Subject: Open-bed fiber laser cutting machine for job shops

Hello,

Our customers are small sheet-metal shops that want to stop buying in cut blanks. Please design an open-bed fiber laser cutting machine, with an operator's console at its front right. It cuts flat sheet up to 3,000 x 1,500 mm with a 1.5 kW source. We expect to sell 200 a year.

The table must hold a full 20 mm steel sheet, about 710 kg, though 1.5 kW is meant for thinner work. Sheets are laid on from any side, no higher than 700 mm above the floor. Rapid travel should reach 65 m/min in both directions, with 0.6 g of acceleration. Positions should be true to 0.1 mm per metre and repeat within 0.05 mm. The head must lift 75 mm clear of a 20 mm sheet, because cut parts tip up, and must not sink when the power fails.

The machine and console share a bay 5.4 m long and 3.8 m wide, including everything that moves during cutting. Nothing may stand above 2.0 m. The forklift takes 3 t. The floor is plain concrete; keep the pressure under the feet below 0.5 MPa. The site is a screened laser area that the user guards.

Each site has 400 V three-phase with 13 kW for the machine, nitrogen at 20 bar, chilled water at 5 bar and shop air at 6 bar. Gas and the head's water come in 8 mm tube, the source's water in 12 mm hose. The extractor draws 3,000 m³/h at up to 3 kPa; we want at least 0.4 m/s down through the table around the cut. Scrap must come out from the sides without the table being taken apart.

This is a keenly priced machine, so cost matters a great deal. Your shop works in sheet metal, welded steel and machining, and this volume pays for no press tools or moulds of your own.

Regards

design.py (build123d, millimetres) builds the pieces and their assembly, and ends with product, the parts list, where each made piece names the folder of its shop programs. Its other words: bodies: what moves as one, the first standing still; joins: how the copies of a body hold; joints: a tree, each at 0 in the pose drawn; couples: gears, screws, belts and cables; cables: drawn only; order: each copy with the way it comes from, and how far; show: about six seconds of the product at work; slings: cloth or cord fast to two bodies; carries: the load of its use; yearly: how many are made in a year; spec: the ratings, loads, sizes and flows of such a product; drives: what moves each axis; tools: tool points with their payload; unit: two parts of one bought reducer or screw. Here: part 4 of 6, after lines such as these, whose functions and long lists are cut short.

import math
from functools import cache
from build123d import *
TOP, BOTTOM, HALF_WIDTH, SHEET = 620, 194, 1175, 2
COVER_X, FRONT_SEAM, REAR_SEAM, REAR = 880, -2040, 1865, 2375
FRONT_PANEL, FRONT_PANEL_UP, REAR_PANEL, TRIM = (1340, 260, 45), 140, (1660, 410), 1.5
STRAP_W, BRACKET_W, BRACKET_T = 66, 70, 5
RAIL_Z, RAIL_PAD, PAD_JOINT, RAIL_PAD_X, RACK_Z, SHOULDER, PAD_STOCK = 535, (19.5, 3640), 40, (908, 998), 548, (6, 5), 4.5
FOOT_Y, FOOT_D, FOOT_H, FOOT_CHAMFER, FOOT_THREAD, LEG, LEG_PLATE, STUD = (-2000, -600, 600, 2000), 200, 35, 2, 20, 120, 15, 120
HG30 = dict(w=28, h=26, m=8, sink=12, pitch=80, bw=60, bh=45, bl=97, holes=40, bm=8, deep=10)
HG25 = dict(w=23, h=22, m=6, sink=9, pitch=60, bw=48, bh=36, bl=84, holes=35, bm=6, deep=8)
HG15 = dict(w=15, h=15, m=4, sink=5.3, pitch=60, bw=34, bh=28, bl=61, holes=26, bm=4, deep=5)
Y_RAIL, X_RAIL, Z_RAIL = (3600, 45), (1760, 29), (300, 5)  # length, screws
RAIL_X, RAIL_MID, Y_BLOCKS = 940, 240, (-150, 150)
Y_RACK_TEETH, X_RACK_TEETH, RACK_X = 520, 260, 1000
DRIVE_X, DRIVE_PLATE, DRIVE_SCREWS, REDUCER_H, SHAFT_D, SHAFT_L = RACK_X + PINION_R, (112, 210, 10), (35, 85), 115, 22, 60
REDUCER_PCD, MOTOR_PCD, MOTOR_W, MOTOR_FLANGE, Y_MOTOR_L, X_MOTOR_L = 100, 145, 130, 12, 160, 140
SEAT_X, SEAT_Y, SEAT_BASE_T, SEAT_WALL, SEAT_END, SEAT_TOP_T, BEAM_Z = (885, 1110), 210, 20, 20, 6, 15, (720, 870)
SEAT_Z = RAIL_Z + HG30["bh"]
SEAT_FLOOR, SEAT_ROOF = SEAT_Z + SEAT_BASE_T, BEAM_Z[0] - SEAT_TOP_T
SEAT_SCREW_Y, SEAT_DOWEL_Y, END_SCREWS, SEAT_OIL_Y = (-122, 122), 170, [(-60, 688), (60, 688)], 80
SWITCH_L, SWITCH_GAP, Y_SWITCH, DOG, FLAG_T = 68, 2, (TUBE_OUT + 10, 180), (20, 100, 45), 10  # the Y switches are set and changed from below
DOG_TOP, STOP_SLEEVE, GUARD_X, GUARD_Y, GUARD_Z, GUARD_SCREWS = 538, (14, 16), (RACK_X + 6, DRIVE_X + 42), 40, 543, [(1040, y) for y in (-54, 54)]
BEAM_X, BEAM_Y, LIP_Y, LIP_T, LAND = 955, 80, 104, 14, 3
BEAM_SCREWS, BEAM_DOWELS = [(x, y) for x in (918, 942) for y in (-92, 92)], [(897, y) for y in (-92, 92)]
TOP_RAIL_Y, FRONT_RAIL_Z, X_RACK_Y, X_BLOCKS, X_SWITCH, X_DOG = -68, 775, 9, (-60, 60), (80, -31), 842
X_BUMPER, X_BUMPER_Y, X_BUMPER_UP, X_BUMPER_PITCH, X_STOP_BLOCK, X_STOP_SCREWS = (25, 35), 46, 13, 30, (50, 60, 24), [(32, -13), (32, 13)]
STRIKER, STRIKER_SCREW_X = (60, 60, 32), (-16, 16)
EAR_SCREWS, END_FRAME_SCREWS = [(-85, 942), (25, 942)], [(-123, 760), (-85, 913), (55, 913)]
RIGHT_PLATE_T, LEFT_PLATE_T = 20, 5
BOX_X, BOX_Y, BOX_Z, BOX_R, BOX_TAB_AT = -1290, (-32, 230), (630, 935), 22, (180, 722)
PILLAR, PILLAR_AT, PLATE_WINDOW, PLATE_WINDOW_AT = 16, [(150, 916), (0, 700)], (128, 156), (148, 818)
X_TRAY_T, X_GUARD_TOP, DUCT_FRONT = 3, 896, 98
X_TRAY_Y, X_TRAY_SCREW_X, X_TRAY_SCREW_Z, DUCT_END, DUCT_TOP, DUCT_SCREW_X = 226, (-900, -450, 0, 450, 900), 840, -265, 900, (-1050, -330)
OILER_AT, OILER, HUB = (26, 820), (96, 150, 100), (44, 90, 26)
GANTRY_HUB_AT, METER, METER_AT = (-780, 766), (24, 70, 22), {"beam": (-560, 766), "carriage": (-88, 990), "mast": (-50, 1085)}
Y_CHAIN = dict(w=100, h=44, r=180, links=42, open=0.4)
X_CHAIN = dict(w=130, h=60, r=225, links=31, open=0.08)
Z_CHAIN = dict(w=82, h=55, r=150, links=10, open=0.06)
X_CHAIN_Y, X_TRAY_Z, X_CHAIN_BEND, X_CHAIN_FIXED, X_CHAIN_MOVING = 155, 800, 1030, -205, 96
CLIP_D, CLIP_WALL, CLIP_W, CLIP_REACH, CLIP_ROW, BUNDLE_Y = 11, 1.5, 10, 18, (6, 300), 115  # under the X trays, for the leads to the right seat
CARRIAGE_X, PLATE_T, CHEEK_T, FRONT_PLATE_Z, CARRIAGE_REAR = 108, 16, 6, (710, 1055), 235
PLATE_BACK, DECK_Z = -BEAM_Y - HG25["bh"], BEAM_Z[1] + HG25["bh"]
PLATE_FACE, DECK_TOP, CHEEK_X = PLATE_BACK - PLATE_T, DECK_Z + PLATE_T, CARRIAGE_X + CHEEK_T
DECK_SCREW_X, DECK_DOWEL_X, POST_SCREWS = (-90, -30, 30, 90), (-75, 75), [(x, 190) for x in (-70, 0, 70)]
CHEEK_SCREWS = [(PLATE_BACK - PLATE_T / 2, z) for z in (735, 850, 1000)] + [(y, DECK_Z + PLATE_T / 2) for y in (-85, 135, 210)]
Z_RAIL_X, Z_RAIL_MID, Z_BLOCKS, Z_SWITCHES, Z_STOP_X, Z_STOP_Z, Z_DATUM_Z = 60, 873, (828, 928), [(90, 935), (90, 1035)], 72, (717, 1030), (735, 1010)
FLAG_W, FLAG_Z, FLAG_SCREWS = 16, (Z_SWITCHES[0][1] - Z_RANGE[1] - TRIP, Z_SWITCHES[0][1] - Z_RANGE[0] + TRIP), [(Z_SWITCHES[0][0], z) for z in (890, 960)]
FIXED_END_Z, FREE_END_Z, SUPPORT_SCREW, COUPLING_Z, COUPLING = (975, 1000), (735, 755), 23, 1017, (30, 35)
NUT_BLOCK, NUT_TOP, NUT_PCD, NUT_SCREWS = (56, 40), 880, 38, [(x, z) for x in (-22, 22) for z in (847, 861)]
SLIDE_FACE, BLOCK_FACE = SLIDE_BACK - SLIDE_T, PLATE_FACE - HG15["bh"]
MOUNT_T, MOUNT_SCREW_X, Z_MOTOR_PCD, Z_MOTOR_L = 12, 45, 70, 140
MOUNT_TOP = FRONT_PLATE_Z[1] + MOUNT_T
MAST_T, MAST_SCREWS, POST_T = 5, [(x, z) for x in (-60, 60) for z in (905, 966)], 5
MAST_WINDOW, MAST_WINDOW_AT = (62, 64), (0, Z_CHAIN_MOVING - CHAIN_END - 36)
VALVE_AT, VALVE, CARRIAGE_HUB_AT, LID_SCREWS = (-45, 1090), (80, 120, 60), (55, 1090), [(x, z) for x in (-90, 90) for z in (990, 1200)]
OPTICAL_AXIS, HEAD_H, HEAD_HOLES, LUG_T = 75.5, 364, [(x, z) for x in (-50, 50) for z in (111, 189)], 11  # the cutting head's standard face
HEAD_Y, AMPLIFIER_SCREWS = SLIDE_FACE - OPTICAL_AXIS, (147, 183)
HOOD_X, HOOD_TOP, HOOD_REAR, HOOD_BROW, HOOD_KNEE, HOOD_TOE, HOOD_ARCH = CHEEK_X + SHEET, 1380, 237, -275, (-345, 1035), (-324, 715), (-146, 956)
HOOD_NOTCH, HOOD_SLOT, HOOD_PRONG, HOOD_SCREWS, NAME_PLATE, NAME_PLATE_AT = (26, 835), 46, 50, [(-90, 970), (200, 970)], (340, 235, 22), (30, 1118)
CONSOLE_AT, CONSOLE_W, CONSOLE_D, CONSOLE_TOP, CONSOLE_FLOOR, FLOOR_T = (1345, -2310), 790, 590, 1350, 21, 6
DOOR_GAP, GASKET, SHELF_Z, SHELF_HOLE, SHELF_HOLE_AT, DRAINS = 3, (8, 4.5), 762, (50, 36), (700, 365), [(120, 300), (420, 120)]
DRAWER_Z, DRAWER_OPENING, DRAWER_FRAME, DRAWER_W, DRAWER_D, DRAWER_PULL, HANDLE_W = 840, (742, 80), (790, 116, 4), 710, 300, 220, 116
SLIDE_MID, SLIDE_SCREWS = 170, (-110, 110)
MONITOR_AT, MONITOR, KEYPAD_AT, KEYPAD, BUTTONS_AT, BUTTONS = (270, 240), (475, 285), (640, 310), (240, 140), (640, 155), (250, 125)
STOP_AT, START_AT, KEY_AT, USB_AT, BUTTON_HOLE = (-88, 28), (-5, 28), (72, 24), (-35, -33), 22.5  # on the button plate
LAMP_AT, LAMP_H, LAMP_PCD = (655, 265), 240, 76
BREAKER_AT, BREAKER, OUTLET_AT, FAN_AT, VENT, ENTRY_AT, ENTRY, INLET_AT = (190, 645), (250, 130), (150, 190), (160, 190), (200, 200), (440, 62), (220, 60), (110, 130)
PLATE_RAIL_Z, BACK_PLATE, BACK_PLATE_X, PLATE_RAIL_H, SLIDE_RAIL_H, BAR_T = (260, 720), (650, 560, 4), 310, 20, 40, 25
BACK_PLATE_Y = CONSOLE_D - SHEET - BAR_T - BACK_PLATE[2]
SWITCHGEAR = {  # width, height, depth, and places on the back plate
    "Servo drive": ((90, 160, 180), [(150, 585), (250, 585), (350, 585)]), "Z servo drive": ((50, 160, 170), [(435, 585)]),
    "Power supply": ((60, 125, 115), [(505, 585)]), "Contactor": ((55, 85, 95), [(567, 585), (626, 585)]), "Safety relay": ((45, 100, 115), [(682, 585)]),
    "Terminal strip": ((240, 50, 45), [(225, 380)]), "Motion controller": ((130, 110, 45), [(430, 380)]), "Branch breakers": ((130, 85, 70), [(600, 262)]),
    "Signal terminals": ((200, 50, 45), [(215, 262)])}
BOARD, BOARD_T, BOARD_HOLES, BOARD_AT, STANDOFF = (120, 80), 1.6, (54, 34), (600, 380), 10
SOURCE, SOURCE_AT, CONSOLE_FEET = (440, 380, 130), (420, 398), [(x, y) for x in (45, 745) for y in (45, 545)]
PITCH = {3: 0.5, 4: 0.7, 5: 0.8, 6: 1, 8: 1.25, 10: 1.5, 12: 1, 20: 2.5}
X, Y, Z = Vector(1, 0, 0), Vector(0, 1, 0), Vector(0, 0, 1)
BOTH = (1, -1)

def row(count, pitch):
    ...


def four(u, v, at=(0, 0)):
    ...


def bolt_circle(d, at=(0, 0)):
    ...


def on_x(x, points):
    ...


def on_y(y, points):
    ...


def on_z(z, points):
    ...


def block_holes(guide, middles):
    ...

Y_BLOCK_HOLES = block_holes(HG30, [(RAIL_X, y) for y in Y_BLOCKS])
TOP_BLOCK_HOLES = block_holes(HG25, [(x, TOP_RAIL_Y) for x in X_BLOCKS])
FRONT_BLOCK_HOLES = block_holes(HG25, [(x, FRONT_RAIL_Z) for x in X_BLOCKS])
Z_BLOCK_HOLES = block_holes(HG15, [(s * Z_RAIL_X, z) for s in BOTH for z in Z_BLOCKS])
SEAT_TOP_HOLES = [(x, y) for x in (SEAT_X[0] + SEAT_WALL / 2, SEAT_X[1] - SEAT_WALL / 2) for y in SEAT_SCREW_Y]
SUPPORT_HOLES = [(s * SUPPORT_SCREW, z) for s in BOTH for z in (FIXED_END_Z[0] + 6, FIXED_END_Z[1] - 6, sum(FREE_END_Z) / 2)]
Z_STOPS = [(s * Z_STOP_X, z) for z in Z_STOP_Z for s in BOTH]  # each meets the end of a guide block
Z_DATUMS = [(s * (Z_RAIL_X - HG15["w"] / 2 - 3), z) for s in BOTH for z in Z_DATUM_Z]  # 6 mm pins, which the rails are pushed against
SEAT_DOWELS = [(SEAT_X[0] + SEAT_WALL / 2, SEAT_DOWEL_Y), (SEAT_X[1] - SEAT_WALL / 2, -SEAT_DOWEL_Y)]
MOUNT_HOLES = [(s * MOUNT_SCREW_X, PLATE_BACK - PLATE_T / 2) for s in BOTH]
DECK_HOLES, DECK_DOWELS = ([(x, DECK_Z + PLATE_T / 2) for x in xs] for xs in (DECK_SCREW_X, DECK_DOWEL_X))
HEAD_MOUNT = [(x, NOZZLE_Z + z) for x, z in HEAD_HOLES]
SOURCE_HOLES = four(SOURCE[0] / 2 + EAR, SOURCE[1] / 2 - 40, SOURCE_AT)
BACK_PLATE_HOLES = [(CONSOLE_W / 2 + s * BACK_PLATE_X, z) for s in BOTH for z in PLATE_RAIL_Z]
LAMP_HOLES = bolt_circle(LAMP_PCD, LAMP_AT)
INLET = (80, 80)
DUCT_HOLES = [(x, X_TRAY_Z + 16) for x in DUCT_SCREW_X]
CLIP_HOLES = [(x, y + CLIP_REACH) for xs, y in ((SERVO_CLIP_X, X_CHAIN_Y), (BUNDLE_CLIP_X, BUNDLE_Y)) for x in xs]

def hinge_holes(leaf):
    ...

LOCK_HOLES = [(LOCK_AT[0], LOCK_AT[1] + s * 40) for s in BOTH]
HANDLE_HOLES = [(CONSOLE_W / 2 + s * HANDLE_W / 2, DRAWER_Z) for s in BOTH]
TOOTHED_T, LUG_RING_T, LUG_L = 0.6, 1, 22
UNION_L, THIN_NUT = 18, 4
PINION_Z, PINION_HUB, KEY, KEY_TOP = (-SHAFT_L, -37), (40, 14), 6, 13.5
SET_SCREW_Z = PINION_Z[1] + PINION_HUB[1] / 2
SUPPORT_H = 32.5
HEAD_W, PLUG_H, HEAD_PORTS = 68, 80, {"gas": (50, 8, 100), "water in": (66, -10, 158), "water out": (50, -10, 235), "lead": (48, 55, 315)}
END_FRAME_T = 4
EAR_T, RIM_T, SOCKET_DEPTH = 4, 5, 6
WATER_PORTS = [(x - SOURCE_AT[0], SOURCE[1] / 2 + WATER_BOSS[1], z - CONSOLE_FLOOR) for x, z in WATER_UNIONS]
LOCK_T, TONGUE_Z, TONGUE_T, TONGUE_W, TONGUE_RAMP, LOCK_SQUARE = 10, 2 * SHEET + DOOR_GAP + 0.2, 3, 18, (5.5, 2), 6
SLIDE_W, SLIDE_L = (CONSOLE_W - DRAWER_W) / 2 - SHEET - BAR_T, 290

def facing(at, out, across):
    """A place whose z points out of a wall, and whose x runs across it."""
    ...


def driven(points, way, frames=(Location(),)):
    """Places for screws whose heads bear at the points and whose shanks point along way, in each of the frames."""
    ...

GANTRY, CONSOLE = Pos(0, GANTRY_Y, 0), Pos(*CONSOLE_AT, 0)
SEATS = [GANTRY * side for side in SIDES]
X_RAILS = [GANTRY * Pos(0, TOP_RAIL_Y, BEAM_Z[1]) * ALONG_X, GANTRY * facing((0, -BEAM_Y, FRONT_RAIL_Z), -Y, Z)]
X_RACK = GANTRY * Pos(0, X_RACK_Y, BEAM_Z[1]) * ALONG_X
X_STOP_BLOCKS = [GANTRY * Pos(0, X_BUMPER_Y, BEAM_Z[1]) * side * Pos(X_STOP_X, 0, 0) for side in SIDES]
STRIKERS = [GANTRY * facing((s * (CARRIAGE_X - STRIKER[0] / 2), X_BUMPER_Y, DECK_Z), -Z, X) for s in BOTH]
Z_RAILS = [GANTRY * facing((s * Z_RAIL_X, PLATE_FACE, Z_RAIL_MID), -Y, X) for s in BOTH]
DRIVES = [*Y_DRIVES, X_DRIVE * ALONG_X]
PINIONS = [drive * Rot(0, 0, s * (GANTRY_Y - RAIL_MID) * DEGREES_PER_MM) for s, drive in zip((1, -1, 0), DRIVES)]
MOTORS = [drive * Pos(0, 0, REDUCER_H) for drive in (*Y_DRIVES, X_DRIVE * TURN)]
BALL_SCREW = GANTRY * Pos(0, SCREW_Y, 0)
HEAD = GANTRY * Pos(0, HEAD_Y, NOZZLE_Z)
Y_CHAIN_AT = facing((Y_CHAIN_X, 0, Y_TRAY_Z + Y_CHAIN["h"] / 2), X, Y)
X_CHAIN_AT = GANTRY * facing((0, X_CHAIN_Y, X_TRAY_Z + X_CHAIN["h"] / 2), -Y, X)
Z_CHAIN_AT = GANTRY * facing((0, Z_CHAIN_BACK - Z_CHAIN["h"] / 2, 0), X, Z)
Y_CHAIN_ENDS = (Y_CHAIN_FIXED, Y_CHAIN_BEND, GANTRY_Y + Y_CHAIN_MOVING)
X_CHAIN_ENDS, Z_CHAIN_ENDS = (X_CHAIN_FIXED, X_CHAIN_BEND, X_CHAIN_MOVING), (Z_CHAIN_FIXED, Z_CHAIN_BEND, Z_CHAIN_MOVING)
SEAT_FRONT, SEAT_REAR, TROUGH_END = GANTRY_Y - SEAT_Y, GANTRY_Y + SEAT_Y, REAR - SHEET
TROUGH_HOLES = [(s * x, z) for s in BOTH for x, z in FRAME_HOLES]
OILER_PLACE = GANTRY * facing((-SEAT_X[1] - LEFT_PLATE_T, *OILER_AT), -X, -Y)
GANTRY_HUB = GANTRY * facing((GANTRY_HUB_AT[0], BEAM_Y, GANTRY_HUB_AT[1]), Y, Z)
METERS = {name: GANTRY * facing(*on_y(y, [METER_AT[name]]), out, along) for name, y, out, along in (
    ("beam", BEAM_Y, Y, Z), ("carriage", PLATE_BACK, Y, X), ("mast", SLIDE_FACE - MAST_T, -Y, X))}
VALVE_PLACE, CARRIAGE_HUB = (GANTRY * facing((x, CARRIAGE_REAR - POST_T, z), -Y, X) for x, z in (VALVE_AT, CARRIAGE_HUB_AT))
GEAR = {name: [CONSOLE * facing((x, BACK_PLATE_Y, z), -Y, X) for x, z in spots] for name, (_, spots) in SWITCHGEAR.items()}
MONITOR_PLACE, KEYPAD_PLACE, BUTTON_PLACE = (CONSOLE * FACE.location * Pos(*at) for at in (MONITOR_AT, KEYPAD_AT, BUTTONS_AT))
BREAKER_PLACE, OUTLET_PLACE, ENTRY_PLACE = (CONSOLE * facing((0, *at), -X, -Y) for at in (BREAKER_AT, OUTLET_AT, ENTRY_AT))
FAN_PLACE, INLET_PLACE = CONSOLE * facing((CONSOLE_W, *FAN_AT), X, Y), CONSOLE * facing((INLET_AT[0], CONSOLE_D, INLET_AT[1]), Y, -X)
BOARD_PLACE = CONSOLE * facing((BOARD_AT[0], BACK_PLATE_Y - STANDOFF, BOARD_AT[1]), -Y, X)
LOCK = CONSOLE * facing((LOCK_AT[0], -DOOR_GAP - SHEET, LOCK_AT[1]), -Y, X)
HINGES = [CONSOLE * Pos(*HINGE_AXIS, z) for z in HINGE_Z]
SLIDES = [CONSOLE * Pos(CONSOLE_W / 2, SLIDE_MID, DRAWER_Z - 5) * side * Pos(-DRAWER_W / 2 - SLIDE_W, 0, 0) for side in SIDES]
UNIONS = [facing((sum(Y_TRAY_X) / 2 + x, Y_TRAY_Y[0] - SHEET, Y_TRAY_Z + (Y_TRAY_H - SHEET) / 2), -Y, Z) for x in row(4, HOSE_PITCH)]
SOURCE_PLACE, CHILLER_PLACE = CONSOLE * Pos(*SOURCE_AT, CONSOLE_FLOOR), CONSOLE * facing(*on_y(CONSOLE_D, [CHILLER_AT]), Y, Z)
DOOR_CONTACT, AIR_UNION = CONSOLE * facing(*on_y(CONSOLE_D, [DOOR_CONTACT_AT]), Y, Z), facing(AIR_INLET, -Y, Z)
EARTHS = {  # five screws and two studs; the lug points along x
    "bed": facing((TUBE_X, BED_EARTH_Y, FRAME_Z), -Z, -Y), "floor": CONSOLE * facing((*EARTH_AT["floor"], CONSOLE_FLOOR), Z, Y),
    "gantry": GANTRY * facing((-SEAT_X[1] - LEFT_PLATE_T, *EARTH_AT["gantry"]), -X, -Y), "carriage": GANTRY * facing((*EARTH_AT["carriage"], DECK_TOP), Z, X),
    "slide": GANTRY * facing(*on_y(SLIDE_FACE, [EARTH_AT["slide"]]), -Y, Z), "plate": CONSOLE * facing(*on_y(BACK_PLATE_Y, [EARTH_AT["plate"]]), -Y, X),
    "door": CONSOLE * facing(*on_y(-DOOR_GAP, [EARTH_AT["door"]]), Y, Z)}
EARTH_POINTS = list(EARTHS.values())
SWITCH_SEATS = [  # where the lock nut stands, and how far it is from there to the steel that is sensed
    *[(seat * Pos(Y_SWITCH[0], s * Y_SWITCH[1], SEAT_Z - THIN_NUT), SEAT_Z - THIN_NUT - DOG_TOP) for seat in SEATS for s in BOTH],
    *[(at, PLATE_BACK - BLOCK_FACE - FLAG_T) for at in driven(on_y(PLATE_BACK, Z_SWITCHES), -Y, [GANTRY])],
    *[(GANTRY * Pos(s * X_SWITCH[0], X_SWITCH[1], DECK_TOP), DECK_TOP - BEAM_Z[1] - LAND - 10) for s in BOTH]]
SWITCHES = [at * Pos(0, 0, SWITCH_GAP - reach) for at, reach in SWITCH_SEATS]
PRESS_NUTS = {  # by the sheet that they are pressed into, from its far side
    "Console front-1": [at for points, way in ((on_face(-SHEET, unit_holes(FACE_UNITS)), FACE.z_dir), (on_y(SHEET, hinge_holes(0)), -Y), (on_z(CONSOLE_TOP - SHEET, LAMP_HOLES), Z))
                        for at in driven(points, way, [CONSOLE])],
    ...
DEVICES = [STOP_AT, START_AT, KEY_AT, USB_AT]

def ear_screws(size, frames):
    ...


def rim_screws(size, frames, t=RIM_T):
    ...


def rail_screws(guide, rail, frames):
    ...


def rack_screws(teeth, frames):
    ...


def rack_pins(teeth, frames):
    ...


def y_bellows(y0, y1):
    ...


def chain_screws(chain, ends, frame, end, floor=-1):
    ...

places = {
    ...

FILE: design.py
    "Union nut": [*[at * Pos(0, 0, -SHEET - THIN_NUT) for at in UNIONS], AIR_UNION * Pos(0, 0, -BRACKET_T - THIN_NUT)],
    "Source union": driven(WATER_PORTS, -Y, [SOURCE_PLACE]),
    "Chiller socket": [CHILLER_PLACE],
    "Door contact socket": [DOOR_CONTACT],
    "Socket nut": [at * Pos(0, 0, -SHEET - THIN_NUT) for at in (CHILLER_PLACE, DOOR_CONTACT)],
    "Press nut": [at for nuts in PRESS_NUTS.values() for at in nuts],
    "Earth washer": EARTH_POINTS,
    "Earth lug": [at * Pos(0, 0, TOOTHED_T) for at in EARTH_POINTS],
    "Earth screw": [at * Pos(0, 0, TOOTHED_T + LUG_RING_T) for at in EARTH_POINTS[:3]],
    "Long earth screw": [at * Pos(0, 0, TOOTHED_T + LUG_RING_T) for at in EARTH_POINTS[3:5]],
    "Earth stud": driven([(0, 0, -BACK_PLATE[2])], Z, [EARTHS["plate"]]),
    "Door stud": [EARTHS["door"] * Pos(0, 0, -SHEET)],
    "Earth nut": [at * Pos(0, 0, TOOTHED_T + LUG_RING_T) for at in EARTH_POINTS[5:]],
    "Front trough screw": driven(on_y(FRONT_SEAM + SHEET, TROUGH_HOLES), -Y),
    "Rear trough screw": driven(on_y(REAR, TROUGH_HOLES), -Y),
    "Trough nut": driven(on_y(TROUGH_END - SHEET, TROUGH_HOLES), Y),
    "Console front": [CONSOLE],
    "Console back": [CONSOLE],
    "Console left side": [CONSOLE],
    "Console floor": [CONSOLE],
    "Console right side": [CONSOLE * Pos(CONSOLE_W - SHEET, 0, 0)],
    "Console shelf": [CONSOLE],
    "Shelf grommet": [CONSOLE * Pos(*SHELF_HOLE_AT, SHELF_Z)],
    "Plate rail": [CONSOLE * Pos(CONSOLE_W / 2, CONSOLE_D - SHEET - BAR_T / 2, z) for z in PLATE_RAIL_Z],
    "Slide rail": [at * Pos(-BAR_T / 2, 0, 34 - SLIDE_RAIL_H / 2) for at in SLIDES],
    "Console foot": [CONSOLE * facing(at, -Z, X) for at in on_z(CONSOLE_FLOOR - FLOOR_T, CONSOLE_FEET)],
    "Drawer frame": [CONSOLE * Pos(CONSOLE_W / 2, 0, DRAWER_Z)],
    "Back plate": [CONSOLE],
    "Back plate screw": driven(on_y(BACK_PLATE_Y, BACK_PLATE_HOLES), Y, [CONSOLE]),
    "Servo drive": GEAR["Servo drive"],
    "Z servo drive": GEAR["Z servo drive"],
    "Power supply": GEAR["Power supply"],
    "Contactor": GEAR["Contactor"],
    "Safety relay": GEAR["Safety relay"],
    "Terminal strip": GEAR["Terminal strip"],
    "Motion controller": GEAR["Motion controller"],
    "Branch breakers": GEAR["Branch breakers"],
    "Signal terminals": GEAR["Signal terminals"],
    "Switchgear screw": [at for name, (size, _) in SWITCHGEAR.items() for at in ear_screws(size, GEAR[name])],
    "Interface board": [BOARD_PLACE],
    "Board spacer": [BOARD_PLACE * Pos(*at, -STANDOFF) for at in four(*BOARD_HOLES)],
    "Board screw": driven(on_z(BOARD_T, four(*BOARD_HOLES)), -Z, [BOARD_PLACE]),
    "Laser source": [SOURCE_PLACE],
    "Source screw": driven(on_z(CONSOLE_FLOOR + EAR_T, SOURCE_HOLES), -Z, [CONSOLE]),
    "Panel computer": [MONITOR_PLACE],
    "Screen": [MONITOR_PLACE],
    "Height controller": [KEYPAD_PLACE],
    "Key mat": [KEYPAD_PLACE],
    "Button plate": [BUTTON_PLACE],
    "Stop button": [BUTTON_PLACE * Pos(*STOP_AT, SHEET)],
    "Start button": [BUTTON_PLACE * Pos(*START_AT, SHEET)],
    "Key switch": [BUTTON_PLACE * Pos(*KEY_AT, SHEET)],
    "USB port": [BUTTON_PLACE * Pos(*USB_AT, SHEET)],
    "Button nut": [BUTTON_PLACE * Pos(*at, -6) for at in DEVICES],
    "Breaker box": [BREAKER_PLACE],
    "Breaker lever": [BREAKER_PLACE],
    "Filter fan": [FAN_PLACE],
    "Outlet filter": [OUTLET_PLACE],
    "Cable entry": [ENTRY_PLACE],
    "Mains inlet": [INLET_PLACE],
    "Signal lamp": [CONSOLE * Pos(*LAMP_AT, CONSOLE_TOP)],
    "Panel screw": [*rim_screws(MONITOR, [MONITOR_PLACE]), *rim_screws(KEYPAD, [KEYPAD_PLACE])],
    "Button plate screw": rim_screws(BUTTONS, [BUTTON_PLACE], SHEET),
    "Side screw": [*rim_screws(BREAKER, [BREAKER_PLACE]), *rim_screws(VENT, [OUTLET_PLACE, FAN_PLACE]), *rim_screws(ENTRY, [ENTRY_PLACE]), *rim_screws(INLET, [INLET_PLACE])],
    "Lamp screw": driven(on_z(CONSOLE_TOP + RIM_T, LAMP_HOLES), -Z, [CONSOLE]),
    "Hinge fixed leaf": HINGES,
    "Hinge screw": driven(on_y(-4, hinge_holes(0)), Y, [CONSOLE]),
    "Slide channel": SLIDES,
    "Slide screw": driven([(SHEET, y, 27) for y in SLIDE_SCREWS], -X, SLIDES),
    "Door": [CONSOLE],
    "Door gasket": [CONSOLE],
    "Hinge door leaf": HINGES,
    "Door screw": driven(on_y(-DOOR_GAP - SHEET - 4, hinge_holes(1)), Y, [CONSOLE]),
    "Lock case": [LOCK],
    "Lock screw": driven(on_y(-DOOR_GAP, LOCK_HOLES), -Y, [CONSOLE]),
    "Lock handle": [LOCK],
    "Lock tongue": [LOCK],
    "Tongue washer": driven([(0, 0, -TONGUE_Z - TONGUE_T)], Z, [LOCK]),
    "Tongue screw": driven([(0, 0, -TONGUE_Z - TONGUE_T - 0.8)], Z, [LOCK]),
    "Drawer front": [CONSOLE],
    "Drawer tray": [CONSOLE],
    "Drawer handle": [CONSOLE * Pos(CONSOLE_W / 2, 3, DRAWER_Z)],
    "Handle screw": driven(on_y(3 + SHEET, HANDLE_HOLES), -Y, [CONSOLE]),
    "Slide runner": SLIDES,
    "Runner screw": driven([(SLIDE_W + SHEET, y, 0) for y in SLIDE_SCREWS], -X, SLIDES),
    "Keyboard": [CONSOLE * Pos(CONSOLE_W / 2, 120, DRAWER_Z - 30 + SHEET)],
    "Y block": [seat * Pos(RAIL_X, y, RAIL_Z) for seat in SEATS for y in Y_BLOCKS],
    "Seat base": SEATS,
    "Seat inner wall": SEATS,
    "Seat outer wall": SEATS,
    "Seat end wall": [seat * Pos(sum(SEAT_X) / 2, s * (SEAT_Y - SEAT_END / 2), SEAT_FLOOR) for seat in SEATS for s in BOTH],
    "Seat top": SEATS,
    "Pinion guard": SEATS,
    "Guard screw": driven(on_z(SEAT_Z - SHEET, GUARD_SCREWS), Z, SEATS),
    "Y block screw": driven(on_z(SEAT_FLOOR - 8.5, Y_BLOCK_HOLES), -Z, SEATS),
    "Seat screw": driven(on_z(BEAM_Z[0] - 8.5, SEAT_TOP_HOLES), -Z, SEATS),
    "Seat dowel": driven(on_z(BEAM_Z[0] - 30, SEAT_DOWELS), -Z, SEATS),
    "Beam": [GANTRY],
    "Beam screw": driven(on_z(BEAM_Z[0] + LIP_T, BEAM_SCREWS), -Z, SEATS),
    "Beam dowel": [seat * Pos(*at, BEAM_Z[0] + LIP_T - 24) for seat in SEATS for at in BEAM_DOWELS],
    "X rail": X_RAILS,
    "X rail screw": rail_screws(HG25, X_RAIL, X_RAILS),
    "X rack": [X_RACK],
    "X rack screw": rack_screws(X_RACK_TEETH, [X_RACK]),
    "X rack dowel": rack_pins(X_RACK_TEETH, [X_RACK]),
    "X stop": driven([(0, y, X_BUMPER_UP) for y in row(2, X_BUMPER_PITCH)], X, X_STOP_BLOCKS),
    "X stop block": X_STOP_BLOCKS,
    "X stop screw": driven(on_z(X_STOP_BLOCK[2] - 8.5, X_STOP_SCREWS), -Z, X_STOP_BLOCKS),
    "X dog screw": driven([(s * X_DOG, X_SWITCH[1], BEAM_Z[1] + LAND) for s in BOTH], -Z, [GANTRY]),
    "Drive plate": DRIVES,
    "Reducer housing": DRIVES,
    "Reducer output": PINIONS,
    "Reducer input": DRIVES,
    "Reducer screw": driven(on_z(6.5 - DRIVE_PLATE[2], bolt_circle(REDUCER_PCD)), Z, DRIVES),
    "Y pinion": PINIONS[:2],
    "X pinion": PINIONS[2:],
    "Pinion set screw": driven([(KEY_TOP + 6, 0, SET_SCREW_Z)], -X, PINIONS),
    "Y servo": MOTORS[:2],
    "Y servo rotor": MOTORS[:2],
    "X servo": MOTORS[2:],
    "X servo rotor": MOTORS[2:],
    "Servo screw": driven(on_z(MOTOR_FLANGE, bolt_circle(MOTOR_PCD)), -Z, MOTORS),
    "Drive washer": [drive * Pos(*at) for drive in DRIVES for at in four(*DRIVE_SCREWS)],
    "Drive screw": driven(on_z(1.6, four(*DRIVE_SCREWS)), -Z, DRIVES),
    "Limit switch": SWITCHES,
    "Switch nut": [at for at, _ in SWITCH_SEATS],
    "Right end plate": [GANTRY],
    "Left end plate": [GANTRY],
    "Box pillar": [GANTRY * Pos(0, *at) for at in PILLAR_AT],
    "Plate grommet": [GANTRY * facing((-SEAT_X[1] - LEFT_PLATE_T, *PLATE_WINDOW_AT), -X, -Y)],
    "End plate screw": driven(on_x(SEAT_X[1] + RIGHT_PLATE_T - 9, END_SCREWS), -X, [GANTRY]) + driven(on_x(-SEAT_X[1] - LEFT_PLATE_T, END_SCREWS), X, [GANTRY]),
    "Right frame screw": driven(on_x(SEAT_X[1] + RIGHT_PLATE_T - 8, END_FRAME_SCREWS), -X, [GANTRY]),
    "Left frame screw": driven(on_x(-SEAT_X[1] - LEFT_PLATE_T, END_FRAME_SCREWS), X, [GANTRY]),
    "Frame nut": [at for s in BOTH for at in driven(on_x(s * (SEAT_X[1] - END_FRAME_T), END_FRAME_SCREWS), X * s, [GANTRY])],
    "Oiler": [OILER_PLACE],
    "Oiler screw": ear_screws(OILER, [OILER_PLACE]),
    "Oil distributor": list(METERS.values()),
    "Distributor screw": ear_screws(METER, METERS.values()),
    "Sensor box": [GANTRY_HUB, CARRIAGE_HUB],
    "Sensor box screw": ear_screws(HUB, [GANTRY_HUB]),
    "Box skin": [GANTRY],
    "Box side": [GANTRY],
    "Box screw": driven(on_x(BOX_X, [BOX_TAB_AT, *PILLAR_AT]), X, [GANTRY]),
    "X chain tray": [GANTRY],
    "Cable tray": [GANTRY],
    "Cable duct": [GANTRY],
    "X tray screw": driven([(x, BEAM_Y + X_TRAY_T, X_TRAY_SCREW_Z) for x in X_TRAY_SCREW_X], -Y, [GANTRY]),
    "Cable clip": [GANTRY * Pos(*at, X_TRAY_Z - X_TRAY_T) for at in CLIP_HOLES],
    "Clip screw with thread lock": driven(on_z(X_TRAY_Z - X_TRAY_T - 2 * CLIP_WALL, CLIP_HOLES), Z, [GANTRY]),
    "Duct screw": driven(on_y(X_TRAY_Y + SHEET, DUCT_HOLES), -Y, [GANTRY]),
    "Y chain": [Y_CHAIN_AT],
    "Y chain screw": chain_screws(Y_CHAIN, Y_CHAIN_ENDS, Y_CHAIN_AT, 1, 1),

    "X chain tray screw": chain_screws(X_CHAIN, X_CHAIN_ENDS, X_CHAIN_AT, 0),
    "Front Y bellows": y_bellows(FRONT_SEAM, SEAT_FRONT),
    "Rear Y bellows": y_bellows(SEAT_REAR, TROUGH_END),
    "Y bellows screw": driven(on_y(SEAT_FRONT - SHEET, TROUGH_HOLES), Y) + driven(on_y(SEAT_REAR + SHEET, TROUGH_HOLES), -Y),
    "X block": [rail * Pos(0, x, 0) for rail in X_RAILS for x in X_BLOCKS],
    "Carriage front": [GANTRY],
    "Carriage deck": [GANTRY],
    "X striker": STRIKERS,
    "Striker screw": driven([(x, 0, STRIKER[2] - 8.5) for x in STRIKER_SCREW_X], -Z, STRIKERS),
    "Right cheek": [GANTRY],
    "Left cheek": [GANTRY],
    "Z motor mount": [GANTRY],
    "X block screw": driven(on_z(DECK_TOP - 6.5, TOP_BLOCK_HOLES), -Z, [GANTRY]) + driven(on_y(PLATE_FACE + 6.5, FRONT_BLOCK_HOLES), Y, [GANTRY]),
    "Deck screw": driven(on_y(PLATE_FACE + 6.5, DECK_HOLES), Y, [GANTRY]),
    "Deck dowel": driven(on_y(PLATE_FACE + 24.5, DECK_DOWELS), Y, [GANTRY]),
    "Cheek screw": [at for s in BOTH for at in driven(on_x(s * (CHEEK_X - 0.1), CHEEK_SCREWS), X * -s, [GANTRY])],
    "Z rail": Z_RAILS,
    "Z datum pin": driven(on_y(PLATE_FACE + 13, Z_DATUMS), Y, [GANTRY]),
    "Z stop": driven(on_y(PLATE_FACE, Z_STOPS), Y, [GANTRY]),
    "Z stop screw": driven(on_y(PLATE_FACE - STOP_SLEEVE[1], Z_STOPS), Y, [GANTRY]),
    "Z rail screw": rail_screws(HG15, Z_RAIL, Z_RAILS),
    "Fixed support": [BALL_SCREW],
    "Free support": [BALL_SCREW],
    "Support screw": driven(on_y(PLATE_FACE - SUPPORT_H, SUPPORT_HOLES), Y, [GANTRY]),
    "Mount screw": driven(on_z(MOUNT_TOP, MOUNT_HOLES), -Z, [GANTRY]),
    "Z servo": [BALL_SCREW * Pos(0, 0, MOUNT_TOP)],
    "Z servo screw": driven(on_z(MOUNT_TOP + 7, bolt_circle(Z_MOTOR_PCD)), -Z, [BALL_SCREW]),
    "Chain post": [GANTRY],
    "Chain shelf": [GANTRY],
    "Post screw": driven(on_z(DECK_TOP + POST_T, POST_SCREWS), -Z, [GANTRY]),
    "Gas valve block": [VALVE_PLACE],
    "Valve screw": ear_screws(VALVE, [VALVE_PLACE]) + ear_screws(HUB, [CARRIAGE_HUB]),
    "X chain": [X_CHAIN_AT],
    "X chain screw": chain_screws(X_CHAIN, X_CHAIN_ENDS, X_CHAIN_AT, 1),
    "Z chain": [Z_CHAIN_AT],
    "Z chain post screw": chain_screws(Z_CHAIN, Z_CHAIN_ENDS, Z_CHAIN_AT, 0),
    "Right X bellows": [GANTRY],
    "Left X bellows": [GANTRY],
    "Ear screw": [at for s in BOTH for at in driven(on_x(s * (CHEEK_X + SHEET), EAR_SCREWS), X * -s, [GANTRY])],
    "Head cover front": [GANTRY],
    "Right cover side": [GANTRY * Pos(CHEEK_X, 0, 0)],
    "Left cover side": [GANTRY * Pos(-HOOD_X, 0, 0)],
    "Head cover lid": [GANTRY],
    "Name plate": [GANTRY * Pos(x, *NAME_PLATE_AT) for x in (HOOD_X, -HOOD_X - TRIM)],
    "Head cover screw": [at for s in BOTH for at in driven(on_x(s * HOOD_X, HOOD_SCREWS), X * -s, [GANTRY])],
    "Lid screw": driven(on_y(HOOD_REAR, LID_SCREWS), -Y, [GANTRY]),
    "Ball screw": [BALL_SCREW],
    "Fixed bearing": [BALL_SCREW],
    "Free bearing": [BALL_SCREW],
    "Coupling": [BALL_SCREW * Pos(0, 0, COUPLING_Z)],
    "Z servo rotor": [BALL_SCREW * Pos(0, 0, MOUNT_TOP)],
    "Z block": [rail * Pos(0, z - Z_RAIL_MID, 0) for rail in Z_RAILS for z in Z_BLOCKS],
    "Z slide": [GANTRY],
    "Nut block": [GANTRY],
    "Chain mast": [GANTRY],
    "Switch flag": [GANTRY],
    "Flag screw": driven(on_y(SLIDE_FACE + 8.5, FLAG_SCREWS), Y, [GANTRY]),
    "Mast grommet": [GANTRY * facing(*on_y(SLIDE_FACE - MAST_T, [MAST_WINDOW_AT]), -Y, X)],
    "Ball nut": [BALL_SCREW * Pos(0, 0, NUT_TOP)],
    "Ball nut screw": driven(on_z(NUT_TOP + 10, bolt_circle(NUT_PCD)), -Z, [BALL_SCREW]),
    "Z block screw": driven(on_y(SLIDE_FACE + 8.5, Z_BLOCK_HOLES), Y, [GANTRY]),
    "Nut block screw": driven(on_y(SLIDE_FACE + 5.5, NUT_SCREWS), Y, [GANTRY]),
    "Mast screw": driven(on_y(SLIDE_FACE - MAST_T, MAST_SCREWS), Y, [GANTRY]),
    "Z chain screw": chain_screws(Z_CHAIN, Z_CHAIN_ENDS, Z_CHAIN_AT, 1, 1),
    "Cutting head": [HEAD],
    "Lower window": [HEAD],
    "Collimator lens": [HEAD],
    "Upper window": [HEAD],
    "Focus lens": [HEAD],
    "Nozzle": [HEAD],
    "Fiber plug": [HEAD * Pos(0, 0, HEAD_H)],
    "Height amplifier": [HEAD * Pos(-HEAD_W / 2, 0, 0)],
    "Amplifier screw": driven([(-HEAD_W / 2 - 16, 0, z) for z in AMPLIFIER_SCREWS], X, [HEAD]),
    "Head screw": driven(on_y(SLIDE_FACE - LUG_T + 6.5, HEAD_MOUNT), Y, [GANTRY]),
}


# ======== The product

STEEL, SHEET_STEEL, ALLOY = "mild steel S235", "steel DC01", "aluminium 6061-T6"
WHITE, BLUE, DARK, FRAME_GREY, SLATE = "#f6f6f8 paint", "#1b2a7c paint", "#303032 paint", "#252527 paint", "#34426a paint"
ANODISED, CHAIN_GREY, CLOTH_GREY = "aluminium", "#28282a plastic", "#1f1f21 plastic"


def made(material, finish, **more):
    return {"material": material, "finish": finish, **more}


def standard(name):
    return {"bought": name}


def plated(name):
    return {"bought": name, "finish": "zinc steel"}


def bought(name, material, finish, grams, threads=(), **more):
    return {"bought": name, "material": material, "finish": finish, "grams": grams, **({"threads": threads} if threads else {}), **more}


def female(m, points, way, depth, pitch=None):
    return [{"male": False, "d": m, "pitch": pitch or PITCH[m], "from": list(p), "to": list(Vector(p) + way * depth)} for p in points]


def male(m, z0, z1, pitch=None):
    return [{"male": True, "d": m, "pitch": pitch or PITCH[m], "from": [0, 0, z0], "to": [0, 0, z1]}]


def block_threads(guide):
    return female(guide["bm"], on_z(guide["bh"], block_holes(guide, [(0, 0)])), -Z, guide["deep"])


pieces = {
    "Top tube": made(STEEL, FRAME_GREY),
    "Lower tube": made(STEEL, FRAME_GREY),
    "Top tube cap": made(STEEL, FRAME_GREY),
    "Lower tube cap": made(STEEL, FRAME_GREY),
    "Post": made(STEEL, FRAME_GREY),
    "Cross tube": made(STEEL, FRAME_GREY),
    "End cross tube": made(STEEL, FRAME_GREY),
    "Fume duct": made(STEEL, FRAME_GREY),
    "Duct cap": made(STEEL, FRAME_GREY),
    "Duct outlet": made(STEEL, FRAME_GREY),
    "Exhaust spigot": made(STEEL, FRAME_GREY),
    "Table end tube": made(STEEL, FRAME_GREY),
    "Cross member": made(STEEL, FRAME_GREY),
    "Front carrier": made(STEEL, FRAME_GREY),
    "Rear carrier": made(STEEL, FRAME_GREY),
    "Long rail pad": made(STEEL, FRAME_GREY),
    "Short rail pad": made(STEEL, FRAME_GREY),
    "Switch dog": made(STEEL, FRAME_GREY),
    "Outrigger": made(STEEL, FRAME_GREY),
    "Buffer post": made(STEEL, FRAME_GREY),
    "Y bumper": bought("profile damper 42 x 38, stroke 18, 150 J, M8 stud", "rubber", "black rubber", 45, male(8, 0, -16)),
    "Slag funnel": made(STEEL, FRAME_GREY),
    "Zone wall": made(STEEL, FRAME_GREY),
    "Cable conduit": made(STEEL, FRAME_GREY),
    "Tray runner": made(STEEL, FRAME_GREY),
    "Skirt bracket": made(STEEL, FRAME_GREY),
    "Air inlet plate": made(STEEL, FRAME_GREY),
    "Leg": made(STEEL, FRAME_GREY),
    "Leg plate": made(STEEL, FRAME_GREY),
    "Foot pad": made(STEEL, FRAME_GREY, threads=female(20, [(0, 0, 0)], Z, FOOT_H)),
    "Foot stud": standard("ROD M20x120"),
    "Foot nut": standard("ISO4032 M20"),
    "Foot lock nut": standard("ISO4032 M20"),
    "Leg plug": bought("ribbed plug for square tube 120 x 120", "LDPE", "black plastic", 55),
    "Slat": made(STEEL, "blackened steel"),
    "Scrap tray": made(STEEL, DARK),
    "Cart handle": made(STEEL, DARK),
    "Castor fork": bought("fixed castor 63 x 25, steel wheel, 100 kg, with a plate to weld on", "steel", DARK, 230),
    "Castor wheel": bought("fixed castor 63 x 25, steel wheel, 100 kg, with a plate to weld on", "steel", "blackened steel", 480),
    "Damper": made(STEEL, "zinc steel"),
    "Damper bush": bought("flanged spacer bush 6.2 x 10 x 3.6, flange 20", "steel", "zinc steel", 6),
    "Bush screw": standard("ISO4762 M6x12"),
    "Damper cylinder": bought("compact air cylinder, bore 20, stroke 30, double-acting, with rod end", "aluminium", "aluminium", 190),
    "Damper rod": bought("compact air cylinder, bore 20, stroke 30, double-acting, with rod end", "steel", "steel", 70),
    "Cylinder screw": standard("ISO4762 M5x40"),
    "Rod screw": standard("ISO4762 M5x25"),
    "Air valves": bought("valve island: three 5/2 solenoid valves 24 V 2 W, with a regulator for shop air at 6 bar", "aluminium", "aluminium", 650),
    "Air valve screw": standard("ISO7380 M4x12"),
    "Y rail": bought("linear guide HGH30, rail 3600 with two blocks", "steel", "steel", 16100),
    "Y rail screw": standard("ISO4762 M8x25"),
    "Y rack": bought("rack and pinion set, module 2, 24 x 24 x 3267, hardened and ground", "steel", "steel", 13000),
    "Y rack screw": standard("ISO4762 M6x30"),
    "Y rack dowel": standard("ISO2338 6x36"),
    "Front cover": made(SHEET_STEEL, BLUE),
    "Front panel": made(SHEET_STEEL, WHITE),
    "Right corner skin": made(SHEET_STEEL, WHITE),
    "Left corner skin": made(SHEET_STEEL, WHITE),
    "Right corner side": made(SHEET_STEEL, WHITE),
    "Left corner side": made(SHEET_STEEL, WHITE),
    "Long skirt": made(SHEET_STEEL, WHITE),
    "Middle skirt": made(SHEET_STEEL, WHITE),
    "Short skirt": made(SHEET_STEEL, WHITE),
    "Right rear skirt": made(SHEET_STEEL, WHITE),
    "Left rear skirt": made(SHEET_STEEL, WHITE),
    "Right rear corner": made(SHEET_STEEL, WHITE),
    "Left rear corner": made(SHEET_STEEL, WHITE),
    "Rear cover": made(SHEET_STEEL, BLUE),
    "Rear panel": made(SHEET_STEEL, WHITE),
    "Joint strap": made(SHEET_STEEL, BLUE),
    "Front trim": made(SHEET_STEEL, BLUE),
    "Rear trim": made(SHEET_STEEL, BLUE),
    "Long trim": made(SHEET_STEEL, BLUE),
    "Middle trim": made(SHEET_STEEL, BLUE),
    "Short trim": made(SHEET_STEEL, BLUE),
    "Front side border": made(SHEET_STEEL, DARK),
    "Rear side border": made(SHEET_STEEL, DARK),
    "Front border": made(SHEET_STEEL, DARK),
    "Rear border": made(SHEET_STEEL, DARK),
    "Buffer": made(ALLOY, "black paint"),
    "Buffer rubber": bought("rubber buffer 20 x 22, M6 stud", "rubber", "black rubber", 14, male(6, 0, -12)),
    "Buffer screw": standard("ISO4762 M6x30"),
    "Buffer nut": standard("CLINCH M6"),
    "Cover screw": standard("ISO7380 M5x10"),
    "Under screw": standard("ISO7380 M5x10"),
    "Skirt screw": plated("ISO7380 M5x8"),
    "Tray arm screw": plated("ISO7380 M5x12"),
    "Strap screw": standard("ISO7380 M5x10"),
    "Border screw": standard("ISO7380 M5x10"),
    "Front chain tray": made(SHEET_STEEL, WHITE),
    "Middle chain tray": made(SHEET_STEEL, WHITE),
    "Rear chain tray": made(SHEET_STEEL, WHITE),
    "Tray lid": made(SHEET_STEEL, WHITE),
    "Tray lid screw": plated("ISO7380 M4x8"),
    "Tray end": made(SHEET_STEEL, WHITE),
    "Tray arm": made(STEEL, WHITE),
    "Tray grommet": bought("edge grommet for an opening of 94 x 110", "rubber", "black rubber", 8),
    "Y chain tray screw": standard("ISO7380 M5x10"),
    "Tray nut": standard("ISO4032 M5"),
    "Hose union": bought("compression bulkhead union for 8 mm tube, 4 MPa, M16 x 1", "brass", "black plastic", 26, male(16, 0, -UNION_L, 1)),
    "Union nut": bought("bulkhead nut M16 x 1", "brass", "chrome", 4, female(16, [(0, 0, 0)], Z, THIN_NUT, 1)),
    "Source union": bought("push-in stud union for 12 mm hose, M22 x 1", "brass", "black plastic", 50, male(22, 0, -UNION_L, 1)),
    "Chiller socket": bought("panel socket for the chiller's flow alarm, 24 V, M16 x 1", "brass", "chrome", 25, male(16, 0, -UNION_L, 1)),
    "Door contact socket": bought("panel socket for the laser area's door contact, two channels, 24 V, M16 x 1", "brass", "chrome", 25, male(16, 0, -UNION_L, 1)),
    "Socket nut": bought("bulkhead nut M16 x 1", "brass", "chrome", 4, female(16, [(0, 0, 0)], Z, THIN_NUT, 1)),
    "Press nut": standard("CLINCH M4"),
    "Earth washer": bought("serrated lock washer DIN 6798 A 5.3", "steel", "zinc steel", 0.3),
    "Earth lug": bought("ring lug M5, 6 mm2", "copper", "tin", 2),
    "Earth screw": plated("ISO7380 M5x8"),
    "Long earth screw": plated("ISO7380 M5x10"),
    "Earth stud": plated("ISO7380 M5x12"),
    "Door stud": {**standard("STUD M5x10"), "finish": WHITE},
    "Earth nut": standard("ISO4032 M5"),
    "Front trough screw": standard("ISO7380 M4x6"),
    "Rear trough screw": plated("ISO7380 M4x8"),
    "Trough nut": standard("ISO4032 M4"),
    "Console front": made(SHEET_STEEL, WHITE),
    "Console back": made(SHEET_STEEL, WHITE),
    "Console left side": made(SHEET_STEEL, WHITE),
    "Console floor": made(STEEL, WHITE),
    "Console right side": made(SHEET_STEEL, WHITE),
    "Console shelf": made(SHEET_STEEL, WHITE),
    "Shelf grommet": bought("edge grommet for an opening of 50 x 36", "rubber", "black rubber", 4),
    "Plate rail": made(STEEL, WHITE),
    "Slide rail": made(STEEL, WHITE),
    "Console foot": bought("rubber machine foot 40 x 15, M6 stud", "rubber", "black rubber", 35, male(6, 0, -8)),
    "Drawer frame": made(STEEL, SLATE),
    "Back plate": made(STEEL, "zinc steel"),
    "Back plate screw": standard("ISO7380 M5x10"),
    "Servo drive": bought("servo drive 3 x 400 V, 1.5 kW, 5.4 A, 16 A peak, safe torque off", "ABS V0", "grey plastic", 2300),
    "Z servo drive": bought("servo drive 230 V, 400 W, 2.8 A, 9 A peak, safe torque off", "ABS V0", "grey plastic", 1100),
    "Power supply": bought("power supply 24 V 10 A", "ABS V0", "grey plastic", 1000),
    "Contactor": bought("contactor 3-pole 25 A with mirror contact, coil 24 V", "ABS V0", "grey plastic", 450),
    "Safety relay": bought("safety relay, two channels, with instant and delayed contacts, 24 V", "ABS V0", "grey plastic", 200),
    "Terminal strip": bought("terminal strip 32 A with earth terminals", "ABS V0", "grey plastic", 500),
    "Motion controller": bought("laser motion controller, 4 axes, RS485, 0 to 10 V output, 24 V", "ABS V0", "grey plastic", 400),
    "Branch breakers": bought("circuit breakers on a rail: 3-pole C16, 3-pole C20, 1-pole C6", "ABS V0", "grey plastic", 900),
    "Signal terminals": bought("terminal strip for 24 V signals, 36 ways", "ABS V0", "grey plastic", 300),
    "Switchgear screw": standard("ISO7380 M4x8"),
    "Interface board": made("FR4", "green plastic"),
    "Board spacer": bought("spacer 3.2 x 10", "PA6", "white plastic", 0.3),
    "Board screw": standard("ISO7380 M3x16"),
    "Laser source": bought("fiber laser source 1.5 kW, water-cooled, 3 x 400 V", "aluminium", "dark grey paint", 32000, female(22, WATER_PORTS, -Y, UNION_L + 2, 1)),
    "Source screw": standard("ISO7380 M5x10"),
    "Panel computer": bought("industrial panel computer 19 inch, 24 V 60 W", "aluminium", SLATE, 5500),
    "Screen": bought("industrial panel computer 19 inch, 24 V 60 W", "glass", "#26262a plastic", 700),
    "Height controller": bought("capacitive height controller with keypad, 24 V", "ABS", "#e4e4e6 plastic", 900),
    "Key mat": bought("capacitive height controller with keypad, 24 V", "ABS", "black plastic", 60),
    "Button plate": made(SHEET_STEEL, WHITE),
    "Stop button": bought("emergency stop button 22 mm, two break contacts", "PA6", "#b8232b plastic", 50, male(22, 0, -16, 1.5)),
    "Start button": bought("push button 22 mm, one make contact", "PA6", "#1c7a62 plastic", 50, male(22, 0, -16, 1.5)),
    "Key switch": bought("key switch 22 mm, laser enable", "PA6", "white plastic", 50, male(22, 0, -16, 1.5)),
    "USB port": bought("USB panel socket 22 mm", "PA6", "black plastic", 50, male(22, 0, -16, 1.5)),
    "Button nut": bought("ring nut M22 x 1.5", "PA6", "black plastic", 2, female(22, [(0, 0, 0)], Z, 6, 1.5)),
    "Breaker box": bought("flush box with 3-pole circuit breaker C32", "ABS V0", "#dcdce0 plastic", 900),
    "Breaker lever": bought("flush box with 3-pole circuit breaker C32", "ABS V0", "#d23a3a plastic", 12),
    "Filter fan": bought("filter fan 200 x 200, 24 V 12 W", "ABS V0", "white plastic", 800),
    "Outlet filter": bought("outlet filter 200 x 200", "ABS V0", "white plastic", 250),
    "Cable entry": bought("split cable entry frame with nine grommets and strain relief", "PA6", "#dcdce0 plastic", 120),
    "Mains inlet": bought("panel inlet IEC 60309, 32 A, 400 V and 230 V to neutral, five poles", "PA6", "red plastic", 220),
    "Signal lamp": bought("signal lamp on a folding foot, LED 24 V 3 W", "PC", "white plastic", 260),
    "Panel screw": plated("ISO7380 M4x10"),
    "Button plate screw": plated("ISO7380 M4x6"),
    "Side screw": plated("ISO7380 M4x10"),
    "Lamp screw": plated("ISO7380 M4x10"),
    "Hinge fixed leaf": bought("cabinet hinge 60 mm", "zinc", WHITE, 45),
    "Hinge screw": plated("ISO7380 M4x8"),
    "Slide channel": bought("ball-bearing drawer slide 290 mm with hold-in detent", "steel", "zinc steel", 260),
    "Slide screw": standard("ISO7380 M4x8"),
    "Door": made(SHEET_STEEL, WHITE),
    "Door gasket": bought("self-adhesive EPDM foam gasket 8 x 4.5", "foam", "black rubber", 15),
    "Hinge door leaf": bought("cabinet hinge 60 mm", "zinc", WHITE, 40),
    "Door screw": plated("ISO7380 M4x8"),
    "Lock case": bought("quarter-turn cabinet lock with detent", "zinc", "#dcdce4 paint", 110, female(4, [(0, s * 40, 0) for s in BOTH], Z, 7)),
    "Lock screw": standard("ISO7380 M4x8"),
    "Lock handle": bought("quarter-turn cabinet lock with detent", "zinc", "#dcdce4 paint", 50, female(4, [(0, 0, 0.2 - TONGUE_Z - TONGUE_T)], Z, 11)),
    "Lock tongue": bought("lock cam 45 mm", "steel", "zinc steel", 22),
    "Tongue washer": standard("ISO7089 M4"),
    "Tongue screw": standard("ISO7380 M4x10"),
    "Drawer front": made(SHEET_STEEL, WHITE),
    "Drawer tray": made(SHEET_STEEL, WHITE),
    "Drawer handle": bought("bow handle 116 mm", "aluminium", "aluminium", 45, female(4, [(s * HANDLE_W / 2, 0, 0) for s in BOTH], -Y, 10)),
    "Handle screw": standard("ISO7380 M4x10"),
    "Slide runner": bought("ball-bearing drawer slide 290 mm with hold-in detent", "steel", "zinc steel", 200, female(4, [(SLIDE_W, y, 0) for y in SLIDE_SCREWS], -X, SLIDE_W - SHEET - 0.1)),
    "Runner screw": standard("ISO7380 M4x10"),
    "Keyboard": bought("wireless keyboard", "ABS", "black plastic", 500),
    "Y block": bought("linear guide HGH30, rail 3600 with two blocks", "steel", "steel", 880, block_threads(HG30)),
    "Seat base": made(ALLOY, BLUE, threads=female(12, [(Y_SWITCH[0], s * Y_SWITCH[1], SEAT_Z) for s in BOTH], Z, SEAT_BASE_T)),
    "Seat inner wall": made(ALLOY, BLUE),
    "Seat outer wall": made(ALLOY, BLUE),
    "Seat end wall": made(ALLOY, BLUE),
    "Seat top": made(ALLOY, BLUE),
    "Pinion guard": made(SHEET_STEEL, DARK),
    "Guard screw": standard("ISO7380 M5x10"),
    "Y block screw": standard("ISO4762 M8x20"),
    "Seat screw": standard("ISO4762 M8x25"),
    "Seat dowel": standard("ISO2338 8x30"),
    "Beam": made(ALLOY, "aluminium"),
    "Beam screw": standard("ISO4762 M10x30"),
    "Beam dowel": standard("ISO2338 8x24"),
    "X rail": bought("linear guide HGL25, rail 1760 with two blocks", "steel", "steel", 5650),
    "X rail screw": standard("ISO4762 M6x25"),
    "X rack": bought("rack and pinion set, module 2, 24 x 24 x 1634, hardened and ground", "steel", "steel", 6500),
    "X rack screw": standard("ISO4762 M6x30"),
    "X rack dowel": standard("ISO2338 6x36"),
    "X stop": bought("polyurethane bumper 25 x 35, stroke 15, 40 J, M6 stud", "rubber", "black rubber", 22, male(6, 0, -12)),
    "X stop block": made(ALLOY, ANODISED),
    "X stop screw": standard("ISO4762 M8x30"),
    "X dog screw": standard("ISO4762 M10x16"),
    "Drive plate": made(ALLOY, ANODISED),
    "Reducer housing": bought("planetary reducer size 90, 5:1, 105 N m, with clamp hub", "aluminium", "aluminium", 2500, female(6, on_z(0, bolt_circle(REDUCER_PCD)), Z, 15) + female(8, on_z(REDUCER_H, bolt_circle(MOTOR_PCD)), -Z, 15)),
    "Reducer output": bought("planetary reducer size 90, 5:1, 105 N m, with clamp hub", "steel", "steel", 1000),
    "Reducer input": bought("planetary reducer size 90, 5:1, 105 N m, with clamp hub", "steel", "steel", 500),
    "Reducer screw": standard("ISO4762 M6x16"),
    "Y pinion": bought("rack and pinion set, module 2, 24 x 24 x 3267, hardened and ground", "steel", "steel", 520, female(6, [(PINION_HUB[0] / 2, 0, SET_SCREW_Z)], -X, 6.2)),
    "X pinion": bought("rack and pinion set, module 2, 24 x 24 x 1634, hardened and ground", "steel", "steel", 520, female(6, [(PINION_HUB[0] / 2, 0, SET_SCREW_Z)], -X, 6.2)),
    "Pinion set screw": standard("ISO4026 M6x6"),
    "Y servo": bought("AC servo motor 130, 400 V 1.5 kW, 7.2 N m, 2000 rpm, 23-bit encoder", "aluminium", "black paint", 5600),
    "Y servo rotor": bought("AC servo motor 130, 400 V 1.5 kW, 7.2 N m, 2000 rpm, 23-bit encoder", "steel", "steel", 2200),
    "X servo": bought("AC servo motor 130, 400 V 1 kW, 4.8 N m, 2000 rpm, 23-bit encoder", "aluminium", "black paint", 4600),
    "X servo rotor": bought("AC servo motor 130, 400 V 1 kW, 4.8 N m, 2000 rpm, 23-bit encoder", "steel", "steel", 1700),
    "Servo screw": standard("ISO4762 M8x25"),
    "Drive washer": standard("ISO7089 M8"),
    "Drive screw": standard("ISO4762 M8x25"),
    "Limit switch": bought("inductive proximity switch M12 x 1, 68 long, 24 V, range 4 mm", "brass", "chrome", 30, male(12, 0, SWITCH_L)),
    "Switch nut": bought("lock nut M12 x 1", "brass", "chrome", 4, female(12, [(0, 0, 0)], Z, THIN_NUT)),
    "Right end plate": made(ALLOY, BLUE),
    "Left end plate": made(STEEL, "black paint"),
    "Box pillar": made(STEEL, "black paint"),
    "Plate grommet": bought("edge grommet for an opening of 128 x 156", "rubber", "black rubber", 14),
    "End plate screw": standard("ISO4762 M8x25"),
    "Right frame screw": standard("ISO4762 M4x20"),
    "Left frame screw": standard("ISO7380 M4x14"),
    "Frame nut": standard("ISO4032 M4"),
    "Oiler": bought("electric central oiler 1 litre, with level switch, 24 V 12 W", "PC", "#c88a3c plastic", 1800),
    "Oiler screw": standard("ISO7380 M4x8"),
    "Oil distributor": bought("oil distributor with metering valves, 4 mm unions", "brass", "brass", 160),
    "Distributor screw": standard("ISO7380 M4x10"),
    "Sensor box": bought("sensor and valve distribution box, 8 x M8 sockets, 24 V", "PA6", "black plastic", 120),
    "Sensor box screw": standard("ISO7380 M4x12"),
    "Box skin": made(SHEET_STEEL, WHITE),
    "Box side": made(SHEET_STEEL, WHITE),
    "Box screw": plated("ISO7380 M5x8"),
    "X chain tray": made(SHEET_STEEL, DARK),
    "Cable tray": made(SHEET_STEEL, WHITE),
    "Cable duct": made(SHEET_STEEL, WHITE),
    "X tray screw": standard("ISO7380 M5x10"),
    "Cable clip": bought("nylon P-clip for cables of 10 to 11, hole for M4", "PA6", "black plastic", 1),
    "Clip screw with thread lock": standard("ISO7380 M4x6"),
    "Duct screw": plated("ISO7380 M4x8"),
    "Y chain": bought("drag chain 44 x 100, R180, with end brackets", "PA6", CHAIN_GREY, 3550, flexible=True),
    "Y chain screw": standard("ISO7380 M5x8"),
    "X chain tray screw": standard("ISO7380 M5x10"),
    "Front Y bellows": bought("pleated way cover 258 wide, 300 to 3700 long, with guided stiffeners and end frames", "fabric", CLOTH_GREY, 1900, flexible=True),
    "Rear Y bellows": bought("pleated way cover 258 wide, 330 to 3600 long, with guided stiffeners and end frames", "fabric", CLOTH_GREY, 1900, flexible=True),
    "Y bellows screw": standard("ISO7380 M4x10"),
    "X block": bought("linear guide HGL25, rail 1760 with two blocks", "steel", "steel", 420, block_threads(HG25)),
    "Carriage front": made(ALLOY, ANODISED, threads=female(12, on_y(PLATE_FACE, Z_SWITCHES), Y, PLATE_T)),
    "Carriage deck": made(ALLOY, ANODISED, threads=female(12, [(s * X_SWITCH[0], X_SWITCH[1], DECK_Z) for s in BOTH], Z, PLATE_T)),
    "X striker": made(ALLOY, ANODISED),
    "Striker screw": standard("ISO4762 M8x35"),
    "Right cheek": made(ALLOY, ANODISED),
    "Left cheek": made(ALLOY, ANODISED),
    "Z motor mount": made(ALLOY, ANODISED),
    "X block screw": standard("ISO4762 M6x16"),
    "Deck screw": standard("ISO4762 M6x20"),
    "Deck dowel": standard("ISO2338 6x24"),
    "Cheek screw": standard("ISO10642 M5x16"),
    "Z rail": bought("linear guide HGH15, rail 300 with two blocks", "steel", "steel", 480),
    "Z datum pin": standard("ISO2338 6x16"),
    "Z stop": bought("stop sleeve 14 x 16, rubber on a steel bush", "steel", "black rubber", 7),
    "Z stop screw": standard("ISO4762 M6x25"),
    "Z rail screw": standard("ISO4762 M4x20"),
    "Fixed support": bought("bearing unit BK12, paired angular-contact, with lock nut", "steel", "blackened steel", 340),
    "Free support": bought("bearing unit BF12, deep-groove", "steel", "blackened steel", 280),
    "Support screw": standard("ISO4762 M6x45"),
    "Mount screw": standard("ISO4762 M6x25"),
    "Z servo": bought("AC servo motor 60, 230 V 400 W, 1.27 N m, 3000 rpm, 23-bit encoder, holding brake", "aluminium", "black paint", 1350),
    "Z servo screw": standard("ISO4762 M5x16"),
    "Chain post": made(STEEL, DARK),
    "Chain shelf": made(STEEL, DARK),
    "Post screw": standard("ISO4762 M6x16"),
    "Gas valve block": bought("gas valve block, 24 V: nitrogen solenoid valve 3 MPa 6 W; oxygen solenoid valve 6 W and proportional valve 1 MPa, 0 to 10 V; check valves 3 MPa", "aluminium", "aluminium", 900),
    "Valve screw": standard("ISO7380 M4x8"),
    "X chain": bought("closed drag chain 60 x 130, R225, with end brackets", "PA6", CHAIN_GREY, 5200, flexible=True),
    "X chain screw": standard("ISO7380 M5x8"),
    "Z chain": bought("closed drag chain 55 x 82, R150, with end brackets", "PA6", CHAIN_GREY, 1400, flexible=True),
    "Z chain post screw": standard("ISO7380 M5x8"),
    "Right X bellows": bought("pleated beam cover 214 x 209, 200 to 1800 long, with end frames, right", "fabric", CLOTH_GREY, 1100, flexible=True),
    "Left X bellows": bought("pleated beam cover 214 x 209, 200 to 1800 long, with end frames, left", "fabric", CLOTH_GREY, 1100, flexible=True),
    "Ear screw": standard("ISO7380 M4x8"),
    "Head cover front": made(SHEET_STEEL, BLUE),
    "Right cover side": made(SHEET_STEEL, BLUE),
    "Left cover side": made(SHEET_STEEL, BLUE),
    "Head cover lid": made(SHEET_STEEL, BLUE),
    "Name plate": made(SHEET_STEEL, "#d8d8de paint"),
    "Head cover screw": standard("ISO7380 M5x8"),
    "Lid screw": standard("ISO7380 M4x6"),
    "Ball screw": bought("ball screw SFU1610, 290 long, with nut", "steel", "steel", 400, male(12, FIXED_END_Z[1], FIXED_END_Z[1] + 14)),
    "Fixed bearing": bought("bearing unit BK12, paired angular-contact, with lock nut", "steel", "steel", 90, female(12, [(0, 0, FIXED_END_Z[1])], Z, 12)),
    "Free bearing": bought("bearing unit BF12, deep-groove", "steel", "steel", 20),
    "Coupling": bought("clamp coupling 30 x 35, bores 10 and 14", "aluminium", "aluminium", 50),
    "Z servo rotor": bought("AC servo motor 60, 230 V 400 W, 1.27 N m, 3000 rpm, 23-bit encoder, holding brake", "steel", "steel", 450),
    "Z block": bought("linear guide HGH15, rail 300 with two blocks", "steel", "steel", 180, block_threads(HG15)),
    "Z slide": made(ALLOY, ANODISED),
    "Nut block": made(ALLOY, ANODISED),
    "Chain mast": made(STEEL, DARK),
    "Switch flag": made(STEEL, "zinc steel"),
    "Flag screw": standard("ISO4762 M4x25"),
    "Mast grommet": bought("edge grommet for an opening of 62 x 64", "rubber", "black rubber", 6),
    "Ball nut": bought("ball screw SFU1610, 290 long, with nut", "steel", "steel", 190),
    "Ball nut screw": standard("ISO4762 M5x20"),
    "Z block screw": standard("ISO4762 M4x25"),
    "Nut block screw": standard("ISO4762 M5x16"),
    "Mast screw": standard("ISO4762 M5x16"),
    "Z chain screw": standard("ISO7380 M5x8"),
    "Cutting head": bought("fiber laser cutting head with focus servo, focal length 150, gas to 2.5 MPa, QBH socket with clamp ring", "aluminium", "#a9adb0 paint", 3200, female(12, [(0, 0, 10)], Z, 7) + female(3, [(-HEAD_W / 2, 0, z) for z in AMPLIFIER_SCREWS], X, 7)),
    "Lower window": bought("fiber laser cutting head with focus servo, focal length 150, gas to 2.5 MPa, QBH socket with clamp ring", "glass", "clear", 8),
    "Collimator lens": bought("fiber laser cutting head with focus servo, focal length 150, gas to 2.5 MPa, QBH socket with clamp ring", "glass", "clear", 12),
    "Upper window": bought("fiber laser cutting head with focus servo, focal length 150, gas to 2.5 MPa, QBH socket with clamp ring", "glass", "clear", 6),
    "Focus lens": bought("fiber laser cutting head with focus servo, focal length 150, gas to 2.5 MPa, QBH socket with clamp ring", "glass", "clear", 45),
    "Nozzle": bought("cutting nozzle 28, bore 1.5", "copper", "copper", 25, male(12, 10, 15)),
    "Fiber plug": bought("water-cooled QBH fiber plug for a clamp ring", "stainless steel", "steel", 200),
    "Height amplifier": bought("capacitive gap sensor amplifier", "aluminium", "aluminium", 90),
    "Amplifier screw": standard("ISO4762 M3x20"),
    "Head screw": standard("ISO4762 M6x16"),
}


def every(*names):
    return [f"{name}-{k + 1}" for name in names for k in range(len(places[name]))]


def some(name, first, last=None):
    return [f"{name}-{k}" for k in range(first, (last or first) + 1)]
